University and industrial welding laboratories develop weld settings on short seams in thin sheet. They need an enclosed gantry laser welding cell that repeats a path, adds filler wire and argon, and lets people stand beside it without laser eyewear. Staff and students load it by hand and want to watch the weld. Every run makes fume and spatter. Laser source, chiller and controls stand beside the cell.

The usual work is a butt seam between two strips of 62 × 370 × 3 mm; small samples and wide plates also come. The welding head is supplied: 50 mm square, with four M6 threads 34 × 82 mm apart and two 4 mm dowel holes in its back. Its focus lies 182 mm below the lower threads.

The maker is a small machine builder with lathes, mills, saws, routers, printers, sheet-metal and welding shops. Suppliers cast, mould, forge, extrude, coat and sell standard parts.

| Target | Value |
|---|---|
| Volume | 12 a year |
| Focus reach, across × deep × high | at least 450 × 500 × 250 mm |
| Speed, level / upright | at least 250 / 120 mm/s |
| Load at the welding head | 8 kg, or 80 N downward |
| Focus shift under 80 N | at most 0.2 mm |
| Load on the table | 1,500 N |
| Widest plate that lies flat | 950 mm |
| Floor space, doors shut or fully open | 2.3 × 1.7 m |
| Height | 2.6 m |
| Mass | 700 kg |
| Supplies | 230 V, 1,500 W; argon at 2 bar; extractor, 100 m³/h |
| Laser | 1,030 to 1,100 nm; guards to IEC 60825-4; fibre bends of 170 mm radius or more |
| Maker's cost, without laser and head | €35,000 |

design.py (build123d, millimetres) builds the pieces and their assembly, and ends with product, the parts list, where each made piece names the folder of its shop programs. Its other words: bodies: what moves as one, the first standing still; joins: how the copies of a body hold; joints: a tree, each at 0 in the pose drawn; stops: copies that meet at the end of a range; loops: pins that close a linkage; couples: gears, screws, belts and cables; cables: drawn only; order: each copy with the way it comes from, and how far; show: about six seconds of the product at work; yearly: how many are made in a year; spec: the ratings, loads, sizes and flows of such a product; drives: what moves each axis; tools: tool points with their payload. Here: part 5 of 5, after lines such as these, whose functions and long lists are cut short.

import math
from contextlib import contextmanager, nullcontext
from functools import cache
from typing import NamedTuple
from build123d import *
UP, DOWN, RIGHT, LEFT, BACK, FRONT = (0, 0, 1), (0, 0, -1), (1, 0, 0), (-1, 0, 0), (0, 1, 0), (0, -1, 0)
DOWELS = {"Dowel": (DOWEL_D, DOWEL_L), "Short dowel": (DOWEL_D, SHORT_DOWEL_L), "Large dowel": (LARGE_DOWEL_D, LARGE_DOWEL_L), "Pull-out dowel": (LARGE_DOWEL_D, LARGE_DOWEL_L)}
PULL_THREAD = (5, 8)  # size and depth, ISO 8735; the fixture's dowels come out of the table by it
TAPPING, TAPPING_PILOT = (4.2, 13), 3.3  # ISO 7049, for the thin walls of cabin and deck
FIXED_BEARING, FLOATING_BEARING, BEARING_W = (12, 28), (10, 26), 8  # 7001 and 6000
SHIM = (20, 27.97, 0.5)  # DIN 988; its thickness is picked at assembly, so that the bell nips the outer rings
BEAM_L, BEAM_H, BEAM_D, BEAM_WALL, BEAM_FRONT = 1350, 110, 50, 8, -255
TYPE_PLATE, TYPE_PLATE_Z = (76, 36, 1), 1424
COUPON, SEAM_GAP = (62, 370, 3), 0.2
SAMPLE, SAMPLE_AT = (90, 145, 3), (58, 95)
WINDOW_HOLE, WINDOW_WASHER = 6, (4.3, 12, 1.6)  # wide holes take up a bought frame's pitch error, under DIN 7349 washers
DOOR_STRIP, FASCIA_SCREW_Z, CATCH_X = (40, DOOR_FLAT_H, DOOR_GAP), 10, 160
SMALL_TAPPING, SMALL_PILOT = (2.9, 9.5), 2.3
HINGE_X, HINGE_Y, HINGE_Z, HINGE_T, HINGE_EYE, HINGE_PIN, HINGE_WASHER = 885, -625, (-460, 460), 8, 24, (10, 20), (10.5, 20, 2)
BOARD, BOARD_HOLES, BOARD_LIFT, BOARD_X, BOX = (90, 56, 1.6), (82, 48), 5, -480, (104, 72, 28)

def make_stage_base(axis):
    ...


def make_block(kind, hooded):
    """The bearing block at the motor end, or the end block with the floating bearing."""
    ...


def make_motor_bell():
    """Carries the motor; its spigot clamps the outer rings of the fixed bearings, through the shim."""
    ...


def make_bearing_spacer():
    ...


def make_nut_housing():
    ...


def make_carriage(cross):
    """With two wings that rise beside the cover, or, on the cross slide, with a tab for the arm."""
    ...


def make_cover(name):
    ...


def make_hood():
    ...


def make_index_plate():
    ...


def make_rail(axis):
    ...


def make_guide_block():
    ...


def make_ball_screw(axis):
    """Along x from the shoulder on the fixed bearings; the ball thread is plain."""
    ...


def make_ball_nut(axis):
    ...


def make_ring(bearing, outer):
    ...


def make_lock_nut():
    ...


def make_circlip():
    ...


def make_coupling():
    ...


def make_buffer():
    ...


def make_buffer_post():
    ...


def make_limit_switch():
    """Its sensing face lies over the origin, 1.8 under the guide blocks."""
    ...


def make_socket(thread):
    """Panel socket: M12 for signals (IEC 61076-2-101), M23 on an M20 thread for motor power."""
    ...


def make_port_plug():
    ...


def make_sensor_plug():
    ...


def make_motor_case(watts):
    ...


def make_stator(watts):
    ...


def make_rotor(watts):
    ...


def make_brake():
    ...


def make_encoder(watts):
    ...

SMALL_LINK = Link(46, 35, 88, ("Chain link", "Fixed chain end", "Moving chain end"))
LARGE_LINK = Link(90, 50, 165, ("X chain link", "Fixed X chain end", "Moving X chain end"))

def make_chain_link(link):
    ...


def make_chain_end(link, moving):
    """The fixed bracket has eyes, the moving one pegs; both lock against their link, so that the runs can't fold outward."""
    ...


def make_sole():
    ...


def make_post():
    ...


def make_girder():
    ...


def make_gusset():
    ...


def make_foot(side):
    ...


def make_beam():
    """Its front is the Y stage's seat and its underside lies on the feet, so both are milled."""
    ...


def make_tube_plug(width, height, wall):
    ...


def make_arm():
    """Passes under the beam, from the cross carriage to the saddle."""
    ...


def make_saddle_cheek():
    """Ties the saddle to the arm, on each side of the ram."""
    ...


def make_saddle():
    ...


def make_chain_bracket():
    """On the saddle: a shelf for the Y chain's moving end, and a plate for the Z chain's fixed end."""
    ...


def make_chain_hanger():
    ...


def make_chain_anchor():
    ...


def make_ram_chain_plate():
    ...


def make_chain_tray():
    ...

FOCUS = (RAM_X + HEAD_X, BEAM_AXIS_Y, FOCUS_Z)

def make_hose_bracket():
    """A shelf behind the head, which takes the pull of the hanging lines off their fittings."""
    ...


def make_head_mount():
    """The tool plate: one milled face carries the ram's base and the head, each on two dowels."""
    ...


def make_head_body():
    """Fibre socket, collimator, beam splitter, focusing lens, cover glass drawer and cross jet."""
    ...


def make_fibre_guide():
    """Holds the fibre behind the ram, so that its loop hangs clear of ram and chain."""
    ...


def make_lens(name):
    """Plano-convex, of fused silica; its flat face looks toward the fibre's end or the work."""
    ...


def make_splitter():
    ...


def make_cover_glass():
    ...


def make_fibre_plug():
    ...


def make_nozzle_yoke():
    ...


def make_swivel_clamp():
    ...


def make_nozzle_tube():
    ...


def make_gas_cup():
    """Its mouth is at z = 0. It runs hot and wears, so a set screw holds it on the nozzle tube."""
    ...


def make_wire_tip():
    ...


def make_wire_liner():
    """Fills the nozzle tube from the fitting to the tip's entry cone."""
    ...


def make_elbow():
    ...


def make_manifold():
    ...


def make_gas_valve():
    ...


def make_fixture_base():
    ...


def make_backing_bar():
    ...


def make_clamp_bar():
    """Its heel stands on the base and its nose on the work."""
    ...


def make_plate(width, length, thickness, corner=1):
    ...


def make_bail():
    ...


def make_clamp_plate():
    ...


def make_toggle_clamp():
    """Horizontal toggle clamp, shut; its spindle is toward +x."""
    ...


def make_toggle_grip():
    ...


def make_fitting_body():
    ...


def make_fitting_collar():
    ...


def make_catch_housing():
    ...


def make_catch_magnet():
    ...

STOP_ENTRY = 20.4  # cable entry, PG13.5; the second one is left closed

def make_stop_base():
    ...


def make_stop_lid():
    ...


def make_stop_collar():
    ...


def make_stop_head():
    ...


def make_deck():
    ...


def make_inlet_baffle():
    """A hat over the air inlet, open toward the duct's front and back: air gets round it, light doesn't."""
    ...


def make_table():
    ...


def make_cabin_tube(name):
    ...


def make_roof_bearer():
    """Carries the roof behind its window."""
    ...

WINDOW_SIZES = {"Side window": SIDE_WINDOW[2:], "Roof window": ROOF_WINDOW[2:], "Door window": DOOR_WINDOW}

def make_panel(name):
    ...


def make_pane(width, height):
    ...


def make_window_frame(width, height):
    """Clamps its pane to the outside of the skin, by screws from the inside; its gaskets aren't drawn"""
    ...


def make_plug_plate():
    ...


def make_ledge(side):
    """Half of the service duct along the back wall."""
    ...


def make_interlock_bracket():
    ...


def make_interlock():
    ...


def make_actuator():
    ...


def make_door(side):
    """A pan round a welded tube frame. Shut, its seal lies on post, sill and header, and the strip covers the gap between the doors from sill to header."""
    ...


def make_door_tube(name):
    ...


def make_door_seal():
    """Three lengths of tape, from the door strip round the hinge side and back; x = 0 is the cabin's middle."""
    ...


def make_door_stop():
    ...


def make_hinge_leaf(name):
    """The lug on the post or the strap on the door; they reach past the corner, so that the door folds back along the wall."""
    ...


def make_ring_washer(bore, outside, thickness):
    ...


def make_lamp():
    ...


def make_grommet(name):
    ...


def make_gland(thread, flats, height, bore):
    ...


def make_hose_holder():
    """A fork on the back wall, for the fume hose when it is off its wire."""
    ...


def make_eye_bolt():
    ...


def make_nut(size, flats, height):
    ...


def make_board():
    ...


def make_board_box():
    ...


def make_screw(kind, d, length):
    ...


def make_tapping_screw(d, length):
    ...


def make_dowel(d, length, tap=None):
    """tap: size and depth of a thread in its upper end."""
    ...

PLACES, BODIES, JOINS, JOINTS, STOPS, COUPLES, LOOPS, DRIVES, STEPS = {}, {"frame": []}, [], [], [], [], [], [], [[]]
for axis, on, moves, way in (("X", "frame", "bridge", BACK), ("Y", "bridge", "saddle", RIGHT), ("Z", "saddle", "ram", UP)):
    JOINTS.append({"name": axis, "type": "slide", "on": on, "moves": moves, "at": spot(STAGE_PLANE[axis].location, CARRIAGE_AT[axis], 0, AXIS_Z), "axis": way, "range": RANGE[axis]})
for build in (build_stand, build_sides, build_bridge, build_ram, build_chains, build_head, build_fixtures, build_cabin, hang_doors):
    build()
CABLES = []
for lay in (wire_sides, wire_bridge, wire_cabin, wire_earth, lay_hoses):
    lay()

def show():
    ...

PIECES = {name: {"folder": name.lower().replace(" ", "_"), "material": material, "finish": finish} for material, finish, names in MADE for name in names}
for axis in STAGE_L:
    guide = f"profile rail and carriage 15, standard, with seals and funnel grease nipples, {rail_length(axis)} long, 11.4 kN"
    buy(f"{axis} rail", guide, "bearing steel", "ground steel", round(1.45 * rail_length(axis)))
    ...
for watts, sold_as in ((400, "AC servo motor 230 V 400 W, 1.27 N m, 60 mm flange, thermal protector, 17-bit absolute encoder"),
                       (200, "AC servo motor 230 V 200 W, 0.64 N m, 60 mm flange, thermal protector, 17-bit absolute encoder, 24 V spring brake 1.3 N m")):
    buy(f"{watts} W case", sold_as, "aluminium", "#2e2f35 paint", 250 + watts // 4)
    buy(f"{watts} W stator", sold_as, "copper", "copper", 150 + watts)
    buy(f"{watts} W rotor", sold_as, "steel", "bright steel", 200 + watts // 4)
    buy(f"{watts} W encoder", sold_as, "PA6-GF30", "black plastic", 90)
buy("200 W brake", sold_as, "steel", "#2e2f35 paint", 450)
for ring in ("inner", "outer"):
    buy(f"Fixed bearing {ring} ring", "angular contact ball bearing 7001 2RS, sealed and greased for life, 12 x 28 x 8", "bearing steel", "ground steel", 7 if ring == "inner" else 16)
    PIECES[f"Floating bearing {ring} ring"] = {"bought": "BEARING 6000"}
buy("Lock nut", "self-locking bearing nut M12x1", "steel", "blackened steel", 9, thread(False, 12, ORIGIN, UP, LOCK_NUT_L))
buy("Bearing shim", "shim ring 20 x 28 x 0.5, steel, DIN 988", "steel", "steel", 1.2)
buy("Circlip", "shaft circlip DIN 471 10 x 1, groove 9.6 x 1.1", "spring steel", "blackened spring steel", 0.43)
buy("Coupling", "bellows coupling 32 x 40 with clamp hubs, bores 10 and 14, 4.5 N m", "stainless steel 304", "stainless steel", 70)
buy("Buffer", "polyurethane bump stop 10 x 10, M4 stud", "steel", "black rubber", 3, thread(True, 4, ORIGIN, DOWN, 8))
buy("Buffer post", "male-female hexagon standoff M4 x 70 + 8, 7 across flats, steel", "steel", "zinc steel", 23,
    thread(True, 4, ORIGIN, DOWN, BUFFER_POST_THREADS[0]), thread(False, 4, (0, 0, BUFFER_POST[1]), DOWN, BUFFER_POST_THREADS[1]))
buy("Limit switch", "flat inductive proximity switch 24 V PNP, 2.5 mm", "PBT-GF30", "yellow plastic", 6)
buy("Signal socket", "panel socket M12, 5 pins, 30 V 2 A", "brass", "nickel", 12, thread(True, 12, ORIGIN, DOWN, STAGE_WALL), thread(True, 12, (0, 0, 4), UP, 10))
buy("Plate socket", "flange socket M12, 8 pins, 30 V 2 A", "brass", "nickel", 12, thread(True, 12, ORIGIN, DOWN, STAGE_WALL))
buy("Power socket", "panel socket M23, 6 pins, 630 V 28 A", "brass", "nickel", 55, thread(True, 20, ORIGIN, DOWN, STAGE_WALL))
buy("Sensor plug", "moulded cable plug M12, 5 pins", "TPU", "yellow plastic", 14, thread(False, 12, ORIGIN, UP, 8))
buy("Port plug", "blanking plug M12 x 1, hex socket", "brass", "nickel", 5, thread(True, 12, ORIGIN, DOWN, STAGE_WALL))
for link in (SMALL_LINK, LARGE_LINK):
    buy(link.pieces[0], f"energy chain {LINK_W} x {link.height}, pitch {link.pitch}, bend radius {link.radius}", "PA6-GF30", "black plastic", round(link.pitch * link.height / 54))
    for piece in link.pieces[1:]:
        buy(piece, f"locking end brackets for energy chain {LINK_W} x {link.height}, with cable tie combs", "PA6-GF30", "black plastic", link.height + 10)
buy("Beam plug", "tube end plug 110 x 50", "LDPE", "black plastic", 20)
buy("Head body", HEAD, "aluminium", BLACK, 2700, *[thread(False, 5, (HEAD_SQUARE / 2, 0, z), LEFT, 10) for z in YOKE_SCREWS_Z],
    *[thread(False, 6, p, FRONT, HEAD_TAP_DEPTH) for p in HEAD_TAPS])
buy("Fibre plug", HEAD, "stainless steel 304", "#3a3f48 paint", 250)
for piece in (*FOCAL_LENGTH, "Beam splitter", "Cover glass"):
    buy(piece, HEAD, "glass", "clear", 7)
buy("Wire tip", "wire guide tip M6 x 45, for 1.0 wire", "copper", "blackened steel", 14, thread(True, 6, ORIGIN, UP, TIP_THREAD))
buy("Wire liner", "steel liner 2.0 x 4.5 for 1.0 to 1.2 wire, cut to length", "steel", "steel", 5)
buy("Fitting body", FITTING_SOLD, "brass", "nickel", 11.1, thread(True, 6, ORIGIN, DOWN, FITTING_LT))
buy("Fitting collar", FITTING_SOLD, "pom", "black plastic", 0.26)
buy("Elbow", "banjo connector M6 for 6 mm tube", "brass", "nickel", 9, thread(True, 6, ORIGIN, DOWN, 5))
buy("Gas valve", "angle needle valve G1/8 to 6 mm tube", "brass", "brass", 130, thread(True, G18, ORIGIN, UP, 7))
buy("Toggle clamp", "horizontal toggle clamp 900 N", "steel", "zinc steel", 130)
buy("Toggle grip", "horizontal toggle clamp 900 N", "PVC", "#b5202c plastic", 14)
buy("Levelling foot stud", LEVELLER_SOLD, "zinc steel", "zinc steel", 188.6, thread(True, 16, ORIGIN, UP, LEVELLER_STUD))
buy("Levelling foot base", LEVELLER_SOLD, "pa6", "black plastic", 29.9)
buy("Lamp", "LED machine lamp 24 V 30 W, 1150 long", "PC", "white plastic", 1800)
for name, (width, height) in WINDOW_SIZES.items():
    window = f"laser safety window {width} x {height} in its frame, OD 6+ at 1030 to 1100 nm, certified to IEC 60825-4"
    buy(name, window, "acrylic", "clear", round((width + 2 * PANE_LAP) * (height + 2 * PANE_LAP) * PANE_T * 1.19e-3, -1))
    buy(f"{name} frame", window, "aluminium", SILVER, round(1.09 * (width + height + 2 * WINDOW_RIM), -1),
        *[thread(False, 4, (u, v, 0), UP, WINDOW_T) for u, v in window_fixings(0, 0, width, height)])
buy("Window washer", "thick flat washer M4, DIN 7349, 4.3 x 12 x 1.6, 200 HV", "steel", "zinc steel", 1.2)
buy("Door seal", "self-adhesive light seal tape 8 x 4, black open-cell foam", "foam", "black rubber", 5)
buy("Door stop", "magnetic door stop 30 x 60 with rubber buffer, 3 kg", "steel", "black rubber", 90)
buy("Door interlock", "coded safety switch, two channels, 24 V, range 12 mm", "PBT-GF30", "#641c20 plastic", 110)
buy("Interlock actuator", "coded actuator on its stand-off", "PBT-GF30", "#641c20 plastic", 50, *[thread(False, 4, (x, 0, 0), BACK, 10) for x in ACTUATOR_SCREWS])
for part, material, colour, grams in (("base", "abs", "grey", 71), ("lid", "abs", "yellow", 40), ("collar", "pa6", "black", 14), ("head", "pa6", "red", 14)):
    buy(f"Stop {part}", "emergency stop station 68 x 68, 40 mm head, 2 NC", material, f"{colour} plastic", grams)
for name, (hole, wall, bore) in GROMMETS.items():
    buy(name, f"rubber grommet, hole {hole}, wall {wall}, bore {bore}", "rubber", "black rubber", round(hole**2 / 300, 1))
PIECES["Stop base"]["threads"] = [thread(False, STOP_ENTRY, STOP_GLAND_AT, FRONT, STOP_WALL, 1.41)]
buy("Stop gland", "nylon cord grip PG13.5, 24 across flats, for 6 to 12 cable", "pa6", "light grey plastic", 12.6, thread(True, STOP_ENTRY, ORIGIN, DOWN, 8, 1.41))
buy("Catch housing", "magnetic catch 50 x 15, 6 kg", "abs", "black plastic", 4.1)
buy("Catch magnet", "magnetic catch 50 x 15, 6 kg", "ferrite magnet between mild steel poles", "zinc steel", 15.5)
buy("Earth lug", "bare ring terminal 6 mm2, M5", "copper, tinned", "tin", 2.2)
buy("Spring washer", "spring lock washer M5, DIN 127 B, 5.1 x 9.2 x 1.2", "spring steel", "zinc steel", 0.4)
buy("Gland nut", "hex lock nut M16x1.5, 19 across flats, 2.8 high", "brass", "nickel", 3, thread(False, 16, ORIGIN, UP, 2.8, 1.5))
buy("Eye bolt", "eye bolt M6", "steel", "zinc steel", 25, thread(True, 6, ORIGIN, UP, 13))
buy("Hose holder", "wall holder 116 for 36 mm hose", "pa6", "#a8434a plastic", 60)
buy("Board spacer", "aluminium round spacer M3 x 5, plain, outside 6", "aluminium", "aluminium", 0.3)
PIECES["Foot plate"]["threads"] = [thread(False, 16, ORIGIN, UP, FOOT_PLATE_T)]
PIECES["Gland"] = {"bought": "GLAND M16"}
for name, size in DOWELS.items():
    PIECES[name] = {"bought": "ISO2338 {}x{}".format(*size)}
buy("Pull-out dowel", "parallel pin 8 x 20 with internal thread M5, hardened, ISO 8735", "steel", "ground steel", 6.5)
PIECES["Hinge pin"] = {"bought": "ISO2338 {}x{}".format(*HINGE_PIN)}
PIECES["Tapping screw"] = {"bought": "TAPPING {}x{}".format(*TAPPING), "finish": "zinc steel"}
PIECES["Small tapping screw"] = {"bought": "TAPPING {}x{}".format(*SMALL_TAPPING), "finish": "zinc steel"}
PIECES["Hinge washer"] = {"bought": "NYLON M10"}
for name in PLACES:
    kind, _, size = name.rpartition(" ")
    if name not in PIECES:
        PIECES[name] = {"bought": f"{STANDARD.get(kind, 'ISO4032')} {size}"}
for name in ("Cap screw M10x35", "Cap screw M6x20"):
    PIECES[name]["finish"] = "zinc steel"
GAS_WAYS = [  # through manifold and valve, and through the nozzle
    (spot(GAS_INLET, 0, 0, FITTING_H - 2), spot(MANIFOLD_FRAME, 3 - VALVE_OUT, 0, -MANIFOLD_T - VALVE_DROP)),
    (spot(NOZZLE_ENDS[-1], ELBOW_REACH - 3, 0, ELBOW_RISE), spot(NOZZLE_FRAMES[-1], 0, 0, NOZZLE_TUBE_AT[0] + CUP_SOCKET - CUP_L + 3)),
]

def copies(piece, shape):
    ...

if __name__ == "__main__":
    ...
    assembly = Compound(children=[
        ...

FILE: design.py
        *copies("Deck", make_deck()),  # Deck
        *copies("Table", make_table()),  # Table
        *copies("Sole", make_sole()),  # Sole
        *copies("Post", make_post()),  # Post
        *copies("Girder", make_girder()),  # Girder
        *copies("Gusset", make_gusset()),  # Gusset
        *copies("X base", make_stage_base("X")),  # X base
        *copies("Limit switch", make_limit_switch()),  # Limit switch
        *copies("Signal socket", make_socket(12)),  # Signal socket
        *copies("Sensor plug", make_sensor_plug()),  # Sensor plug
        *copies("Port plug", make_port_plug()),  # Port plug
        *copies("X rail", make_rail("X")),  # X rail
        *copies("Stage bearing block", make_block("bearing", False)),  # Stage bearing block
        *copies("Buffer", make_buffer()),  # Buffer
        *copies("X guide block", make_guide_block()),  # X guide block
        *copies("X ball screw", make_ball_screw("X")),  # X ball screw
        *copies("X ball nut", make_ball_nut("X")),  # X ball nut
        *copies("Nut housing", make_nut_housing()),  # Nut housing
        *copies("Fixed bearing inner ring", make_ring(FIXED_BEARING, False)),  # Fixed bearing inner ring
        *copies("Fixed bearing outer ring", make_ring(FIXED_BEARING, True)),  # Fixed bearing outer ring
        *copies("Bearing shim", make_ring_washer(*SHIM)),  # Bearing shim
        *copies("Bearing spacer", make_bearing_spacer()),  # Bearing spacer
        *copies("Lock nut", make_lock_nut()),  # Lock nut
        *copies("Floating bearing inner ring", make_ring(FLOATING_BEARING, False)),  # Floating bearing inner ring
        *copies("Floating bearing outer ring", make_ring(FLOATING_BEARING, True)),  # Floating bearing outer ring
        *copies("Circlip", make_circlip()),  # Circlip
        *copies("Stage end block", make_block("end", False)),  # Stage end block
        *copies("Stage carriage", make_carriage(False)),  # Stage carriage
        *copies("Motor bell", make_motor_bell()),  # Motor bell
        *copies("Coupling", make_coupling()),  # Coupling
        *copies("400 W case", make_motor_case(400)),  # 400 W case
        *copies("400 W stator", make_stator(400)),  # 400 W stator
        *copies("400 W rotor", make_rotor(400)),  # 400 W rotor
        *copies("400 W encoder", make_encoder(400)),  # 400 W encoder
        *copies("Dowel", make_dowel(*DOWELS["Dowel"])),  # Dowel
        *copies("Short dowel", make_dowel(*DOWELS["Short dowel"])),  # Short dowel
        *copies("Large dowel", make_dowel(*DOWELS["Large dowel"])),  # Large dowel
        *copies("Pull-out dowel", make_dowel(*DOWELS["Pull-out dowel"], PULL_THREAD)),  # Pull-out dowel
        *copies("X cover", make_cover("X cover")),  # X cover
        *copies("Left foot", make_foot(-1)),  # Left foot
        *copies("Right foot", make_foot(1)),  # Right foot
        *copies("Beam", make_beam()),  # Beam
        *copies("Beam plug", make_tube_plug(BEAM_D, BEAM_H, BEAM_WALL)),  # Beam plug
        *copies("Y base", make_stage_base("Y")),  # Y base
        *copies("Y rail", make_rail("Y")),  # Y rail
        *copies("Cross bearing block", make_block("bearing", True)),  # Cross bearing block
        *copies("Y guide block", make_guide_block()),  # Y guide block
        *copies("Y ball screw", make_ball_screw("Y")),  # Y ball screw
        *copies("Y ball nut", make_ball_nut("Y")),  # Y ball nut
        *copies("Cross end block", make_block("end", True)),  # Cross end block
        *copies("Cross carriage", make_carriage(True)),  # Cross carriage
        *copies("Arm", make_arm()),  # Arm
        *copies("Y hood", make_hood()),  # Y hood
        *copies("Index plate", make_index_plate()),  # Index plate
        *copies("Nut M3", make_nut(3, 5.5, 2.4)),  # Nut M3
        *copies("Board spacer", make_ring_washer(3.2, 6, BOARD_LIFT)),  # Board spacer
        *copies("Junction board", make_board()),  # Junction board
        *copies("Board box", make_board_box()),  # Board box
        *copies("Lead grip", make_grommet("Lead grip")),  # Lead grip
        *copies("Z base", make_stage_base("Z")),  # Z base
        *copies("Head mount", make_head_mount()),  # Head mount
        *copies("Ram chain plate", make_ram_chain_plate()),  # Ram chain plate
        *copies("Z rail", make_rail("Z")),  # Z rail
        *copies("Z guide block", make_guide_block()),  # Z guide block
        *copies("Z ball screw", make_ball_screw("Z")),  # Z ball screw
        *copies("Z ball nut", make_ball_nut("Z")),  # Z ball nut
        *copies("Buffer post", make_buffer_post()),  # Buffer post
        *copies("200 W case", make_motor_case(200)),  # 200 W case
        *copies("200 W stator", make_stator(200)),  # 200 W stator
        *copies("200 W rotor", make_rotor(200)),  # 200 W rotor
        *copies("200 W encoder", make_encoder(200)),  # 200 W encoder
        *copies("200 W brake", make_brake()),  # 200 W brake
        *copies("Upper Z cover", make_cover("Upper Z cover")),  # Upper Z cover
        *copies("Lower Z cover", make_cover("Lower Z cover")),  # Lower Z cover
        *copies("Saddle", make_saddle()),  # Saddle
        *copies("Saddle cheek", make_saddle_cheek()),  # Saddle cheek
        *copies("Chain tray", make_chain_tray()),  # Chain tray
        *copies("Tapping screw", make_tapping_screw(*TAPPING)),  # Tapping screw
        *copies("Chain hanger", make_chain_hanger()),  # Chain hanger
        *copies("Chain anchor", make_chain_anchor()),  # Chain anchor
        *copies("Chain bracket", make_chain_bracket()),  # Chain bracket
        *copies("Type plate", make_plate(*TYPE_PLATE, 2)),  # Type plate
        *copies("Fixed X chain end", make_chain_end(LARGE_LINK, False)),  # Fixed X chain end
        *copies("Fixed chain end", make_chain_end(SMALL_LINK, False)),  # Fixed chain end
        *copies("Nut M5", make_nut(5, 8, 4.7)),  # Nut M5
        *copies("Moving X chain end", make_chain_end(LARGE_LINK, True)),  # Moving X chain end
        *copies("Moving chain end", make_chain_end(SMALL_LINK, True)),  # Moving chain end
        *copies("X chain link", make_chain_link(LARGE_LINK)),  # X chain link
        *copies("Chain link", make_chain_link(SMALL_LINK)),  # Chain link
        *copies("Head body", make_head_body()),  # Head body
        *copies("Cover glass", make_cover_glass()),  # Cover glass

        *copies("Head lens", make_lens("Head lens")),  # Head lens
        *copies("Collimator lens", make_lens("Collimator lens")),  # Collimator lens
        *copies("Beam splitter", make_splitter()),  # Beam splitter
        *copies("Fibre plug", make_fibre_plug()),  # Fibre plug
        *copies("Hose bracket", make_hose_bracket()),  # Hose bracket
        *copies("Hose grip", make_grommet("Hose grip")),  # Hose grip
        *copies("Fibre guide", make_fibre_guide()),  # Fibre guide
        *copies("Fibre grip", make_grommet("Fibre grip")),  # Fibre grip
        *copies("Nozzle yoke", make_nozzle_yoke()),  # Nozzle yoke
        *copies("Swivel clamp", make_swivel_clamp()),  # Swivel clamp
        *copies("Nozzle tube", make_nozzle_tube()),  # Nozzle tube
        *copies("Gas cup", make_gas_cup()),  # Gas cup
        *copies("Elbow", make_elbow()),  # Elbow
        *copies("Wire tip", make_wire_tip()),  # Wire tip
        *copies("Wire liner", make_wire_liner()),  # Wire liner
        *copies("Fitting body", make_fitting_body()),  # Fitting body
        *copies("Fitting collar", make_fitting_collar()),  # Fitting collar
        *copies("Gas manifold", make_manifold()),  # Gas manifold
        *copies("Gas valve", make_gas_valve()),  # Gas valve
        *copies("Fixture base", make_fixture_base()),  # Fixture base
        *copies("Bail", make_bail()),  # Bail
        *copies("Backing bar", make_backing_bar()),  # Backing bar
        *copies("Weld coupon", make_plate(*COUPON)),  # Weld coupon
        *copies("Clamp bar", make_clamp_bar()),  # Clamp bar
        *copies("Clamp plate", make_clamp_plate()),  # Clamp plate
        *copies("Toggle clamp", make_toggle_clamp()),  # Toggle clamp
        *copies("Toggle grip", make_toggle_grip()),  # Toggle grip
        *copies("Sample plate", make_plate(*SAMPLE)),  # Sample plate
        *copies("Cable grommet", make_grommet("Cable grommet")),  # Cable grommet
        *copies("Deck grommet", make_grommet("Deck grommet")),  # Deck grommet
        *copies("Inlet baffle", make_inlet_baffle()),  # Inlet baffle
        *copies("Left ledge", make_ledge(-1)),  # Left ledge
        *copies("Port grommet", make_grommet("Port grommet")),  # Port grommet
        *copies("Right ledge", make_ledge(1)),  # Right ledge
        *copies("Hose grommet", make_grommet("Hose grommet")),  # Hose grommet
        *copies("Front post", make_cabin_tube("Front post")),  # Front post
        *copies("Side floor rail", make_cabin_tube("Side floor rail")),  # Side floor rail
        *copies("Side roof rail", make_cabin_tube("Side roof rail")),  # Side roof rail
        *copies("Rear post", make_cabin_tube("Rear post")),  # Rear post
        *copies("Side stile", make_cabin_tube("Side stile")),  # Side stile
        *copies("Wall rail", make_cabin_tube("Wall rail")),  # Wall rail
        *copies("Sill", make_cabin_tube("Sill")),  # Sill
        *copies("Header", make_cabin_tube("Header")),  # Header
        *copies("Long roof rail", make_cabin_tube("Long roof rail")),  # Long roof rail
        *copies("Back floor rail", make_cabin_tube("Back floor rail")),  # Back floor rail
        *copies("Back rail", make_cabin_tube("Back rail")),  # Back rail
        *copies("Back stile", make_cabin_tube("Back stile")),  # Back stile
        *copies("Seam stile", make_cabin_tube("Seam stile")),  # Seam stile
        *copies("Corner rail", make_cabin_tube("Corner rail")),  # Corner rail
        *copies("Roof bearer", make_roof_bearer()),  # Roof bearer
        *copies("Hinge lug", make_hinge_leaf("Hinge lug")),  # Hinge lug
        *copies("Hinge pin", make_dowel(*HINGE_PIN)),  # Hinge pin
        *copies("Hinge washer", make_ring_washer(*HINGE_WASHER)),  # Hinge washer
        *copies("Interlock bracket", make_interlock_bracket()),  # Interlock bracket
        *copies("Door interlock", make_interlock()),  # Door interlock
        *copies("Nut M4", make_nut(4, 7, 3.2)),  # Nut M4
        *copies("Catch housing", make_catch_housing()),  # Catch housing
        *copies("Catch magnet", make_catch_magnet()),  # Catch magnet
        *copies("Small tapping screw", make_tapping_screw(*SMALL_TAPPING)),  # Small tapping screw
        *copies("Lamp", make_lamp()),  # Lamp
        *copies("Left wall", make_panel("Left wall")),  # Left wall
        *copies("Right wall", make_panel("Right wall")),  # Right wall
        *copies("Side window", make_pane(*WINDOW_SIZES["Side window"])),  # Side window
        *copies("Side window frame", make_window_frame(*WINDOW_SIZES["Side window"])),  # Side window frame
        *copies("Window washer", make_ring_washer(*WINDOW_WASHER)),  # Window washer
        *copies("Left back wall", make_panel("Left back wall")),  # Left back wall
        *copies("Connector plate", make_plug_plate()),  # Connector plate
        *copies("Power socket", make_socket(20)),  # Power socket
        *copies("Plate socket", make_socket(12)),  # Plate socket
        *copies("Right back wall", make_panel("Right back wall")),  # Right back wall
        *copies("Roof", make_panel("Roof")),  # Roof
        *copies("Roof window", make_pane(*WINDOW_SIZES["Roof window"])),  # Roof window
        *copies("Roof window frame", make_window_frame(*WINDOW_SIZES["Roof window"])),  # Roof window frame
        *copies("Gland", make_gland(16, 19, 25, 10)),  # Gland
        *copies("Gland nut", make_nut(16, 19, 2.8)),  # Gland nut
        *copies("Fibre grommet", make_grommet("Fibre grommet")),  # Fibre grommet
        *copies("Eye bolt", make_eye_bolt()),  # Eye bolt
        *copies("Hose holder", make_hose_holder()),  # Hose holder
        *copies("Nut M6", make_nut(6, 10, 5.2)),  # Nut M6
        *copies("Fascia", make_panel("Fascia")),  # Fascia
        *copies("Skirt", make_panel("Skirt")),  # Skirt
        *copies("Door stop", make_door_stop()),  # Door stop
        *copies("Stop base", make_stop_base()),  # Stop base
        *copies("Stop gland", make_gland(STOP_ENTRY, 24, 27, 12)),  # Stop gland
        *copies("Stop lid", make_stop_lid()),  # Stop lid
        *copies("Stop collar", make_stop_collar()),  # Stop collar
        *copies("Stop head", make_stop_head()),  # Stop head
        *copies("Left door", make_door(-1)),  # Left door
        *copies("Hinge strap", make_hinge_leaf("Hinge strap")),  # Hinge strap
        *copies("Door handle", make_bail()),  # Door handle
        *copies("Door stile", make_door_tube("Door stile")),  # Door stile
        *copies("Door rail", make_door_tube("Door rail")),  # Door rail
        *copies("Door seal", make_door_seal()),  # Door seal
        *copies("Door strip", make_plate(*DOOR_STRIP)),  # Door strip
        *copies("Door window", make_pane(*WINDOW_SIZES["Door window"])),  # Door window
        *copies("Door window frame", make_window_frame(*WINDOW_SIZES["Door window"])),  # Door window frame
        *copies("Interlock actuator", make_actuator()),  # Interlock actuator
        *copies("Right door", make_door(1)),  # Right door
        *copies("Button screw M3x6", make_screw("Button screw", 3, 6)),  # Button screw M3x6
        *copies("Button screw M4x6", make_screw("Button screw", 4, 6)),  # Button screw M4x6
        *copies("Button screw M4x8", make_screw("Button screw", 4, 8)),  # Button screw M4x8
        *copies("Button screw M4x10", make_screw("Button screw", 4, 10)),  # Button screw M4x10
        *copies("Button screw M5x12", make_screw("Button screw", 5, 12)),  # Button screw M5x12
        *copies("Cap screw M3x12", make_screw("Cap screw", 3, 12)),  # Cap screw M3x12
        *copies("Cap screw M4x8", make_screw("Cap screw", 4, 8)),  # Cap screw M4x8
        *copies("Cap screw M4x10", make_screw("Cap screw", 4, 10)),  # Cap screw M4x10
        *copies("Cap screw M4x12", make_screw("Cap screw", 4, 12)),  # Cap screw M4x12
        *copies("Cap screw M4x14", make_screw("Cap screw", 4, 14)),  # Cap screw M4x14
        *copies("Cap screw M4x16", make_screw("Cap screw", 4, 16)),  # Cap screw M4x16
        *copies("Cap screw M4x20", make_screw("Cap screw", 4, 20)),  # Cap screw M4x20
        *copies("Cap screw M5x8", make_screw("Cap screw", 5, 8)),  # Cap screw M5x8
        *copies("Cap screw M5x10", make_screw("Cap screw", 5, 10)),  # Cap screw M5x10
        *copies("Cap screw M5x12", make_screw("Cap screw", 5, 12)),  # Cap screw M5x12
        *copies("Cap screw M5x16", make_screw("Cap screw", 5, 16)),  # Cap screw M5x16
        *copies("Cap screw M5x20", make_screw("Cap screw", 5, 20)),  # Cap screw M5x20
        *copies("Cap screw M5x30", make_screw("Cap screw", 5, 30)),  # Cap screw M5x30
        *copies("Cap screw M5x40", make_screw("Cap screw", 5, 40)),  # Cap screw M5x40
        *copies("Cap screw M5x45", make_screw("Cap screw", 5, 45)),  # Cap screw M5x45
        *copies("Cap screw M5x50", make_screw("Cap screw", 5, 50)),  # Cap screw M5x50
        *copies("Cap screw M5x65", make_screw("Cap screw", 5, 65)),  # Cap screw M5x65
        *copies("Cap screw M6x20", make_screw("Cap screw", 6, 20)),  # Cap screw M6x20
        *copies("Cap screw M6x25", make_screw("Cap screw", 6, 25)),  # Cap screw M6x25
        *copies("Cap screw M6x30", make_screw("Cap screw", 6, 30)),  # Cap screw M6x30
        *copies("Cap screw M6x35", make_screw("Cap screw", 6, 35)),  # Cap screw M6x35
        *copies("Cap screw M6x55", make_screw("Cap screw", 6, 55)),  # Cap screw M6x55
        *copies("Cap screw M8x20", make_screw("Cap screw", 8, 20)),  # Cap screw M8x20
        *copies("Cap screw M8x25", make_screw("Cap screw", 8, 25)),  # Cap screw M8x25
        *copies("Cap screw M8x40", make_screw("Cap screw", 8, 40)),  # Cap screw M8x40
        *copies("Cap screw M10x30", make_screw("Cap screw", 10, 30)),  # Cap screw M10x30
        *copies("Cap screw M10x35", make_screw("Cap screw", 10, 35)),  # Cap screw M10x35
        *copies("Cap screw M10x40", make_screw("Cap screw", 10, 40)),  # Cap screw M10x40
        *copies("Countersunk screw M3x10", make_screw("Countersunk screw", 3, 10)),  # Countersunk screw M3x10
        *copies("Countersunk screw M4x14", make_screw("Countersunk screw", 4, 14)),  # Countersunk screw M4x14
        *copies("Set screw M4x6", make_screw("Set screw", 4, 6)),  # Set screw M4x6
        *copies("Set screw M5x6", make_screw("Set screw", 5, 6)),  # Set screw M5x6
        *copies("Set screw M5x12", make_screw("Set screw", 5, 12)),  # Set screw M5x12
    ])

product = {
    "name": "Enclosed gantry welding cell",
    "yearly": 12,
    "pieces": PIECES,
    "bodies": BODIES,
    "joins": JOINS,  # all screws of the stages, the bridge and the ram also get medium thread locker, which isn't listed
    "joints": JOINTS,  # toggle clamps, stop button, gas valve and the nozzles' swivels stand as they are set, and have none
    "stops": STOPS,
    "loops": LOOPS,
    "couples": COUPLES,
    "drives": DRIVES,
    "tools": [{"on": "Head body-1", "at": FOCUS, "payload_kg": 8}],
    "cables": CABLES,
    "order": STEPS[0],
    "show": show(),
    "spec": {
        "grams": 540000,  # an estimate, for the cell without laser and chiller
        "volts": 230,
        "watts": 1500,
        "loads": [{"on": "Head body-1", "newtons": 80, "way": DOWN}, {"on": "Table-1", "newtons": 1500, "way": DOWN}],
        "flows": [{"of": "argon", "bar": 2, "bore": 2.5, "in": list(a), "out": list(b)} for a, b in GAS_WAYS],
    },
}
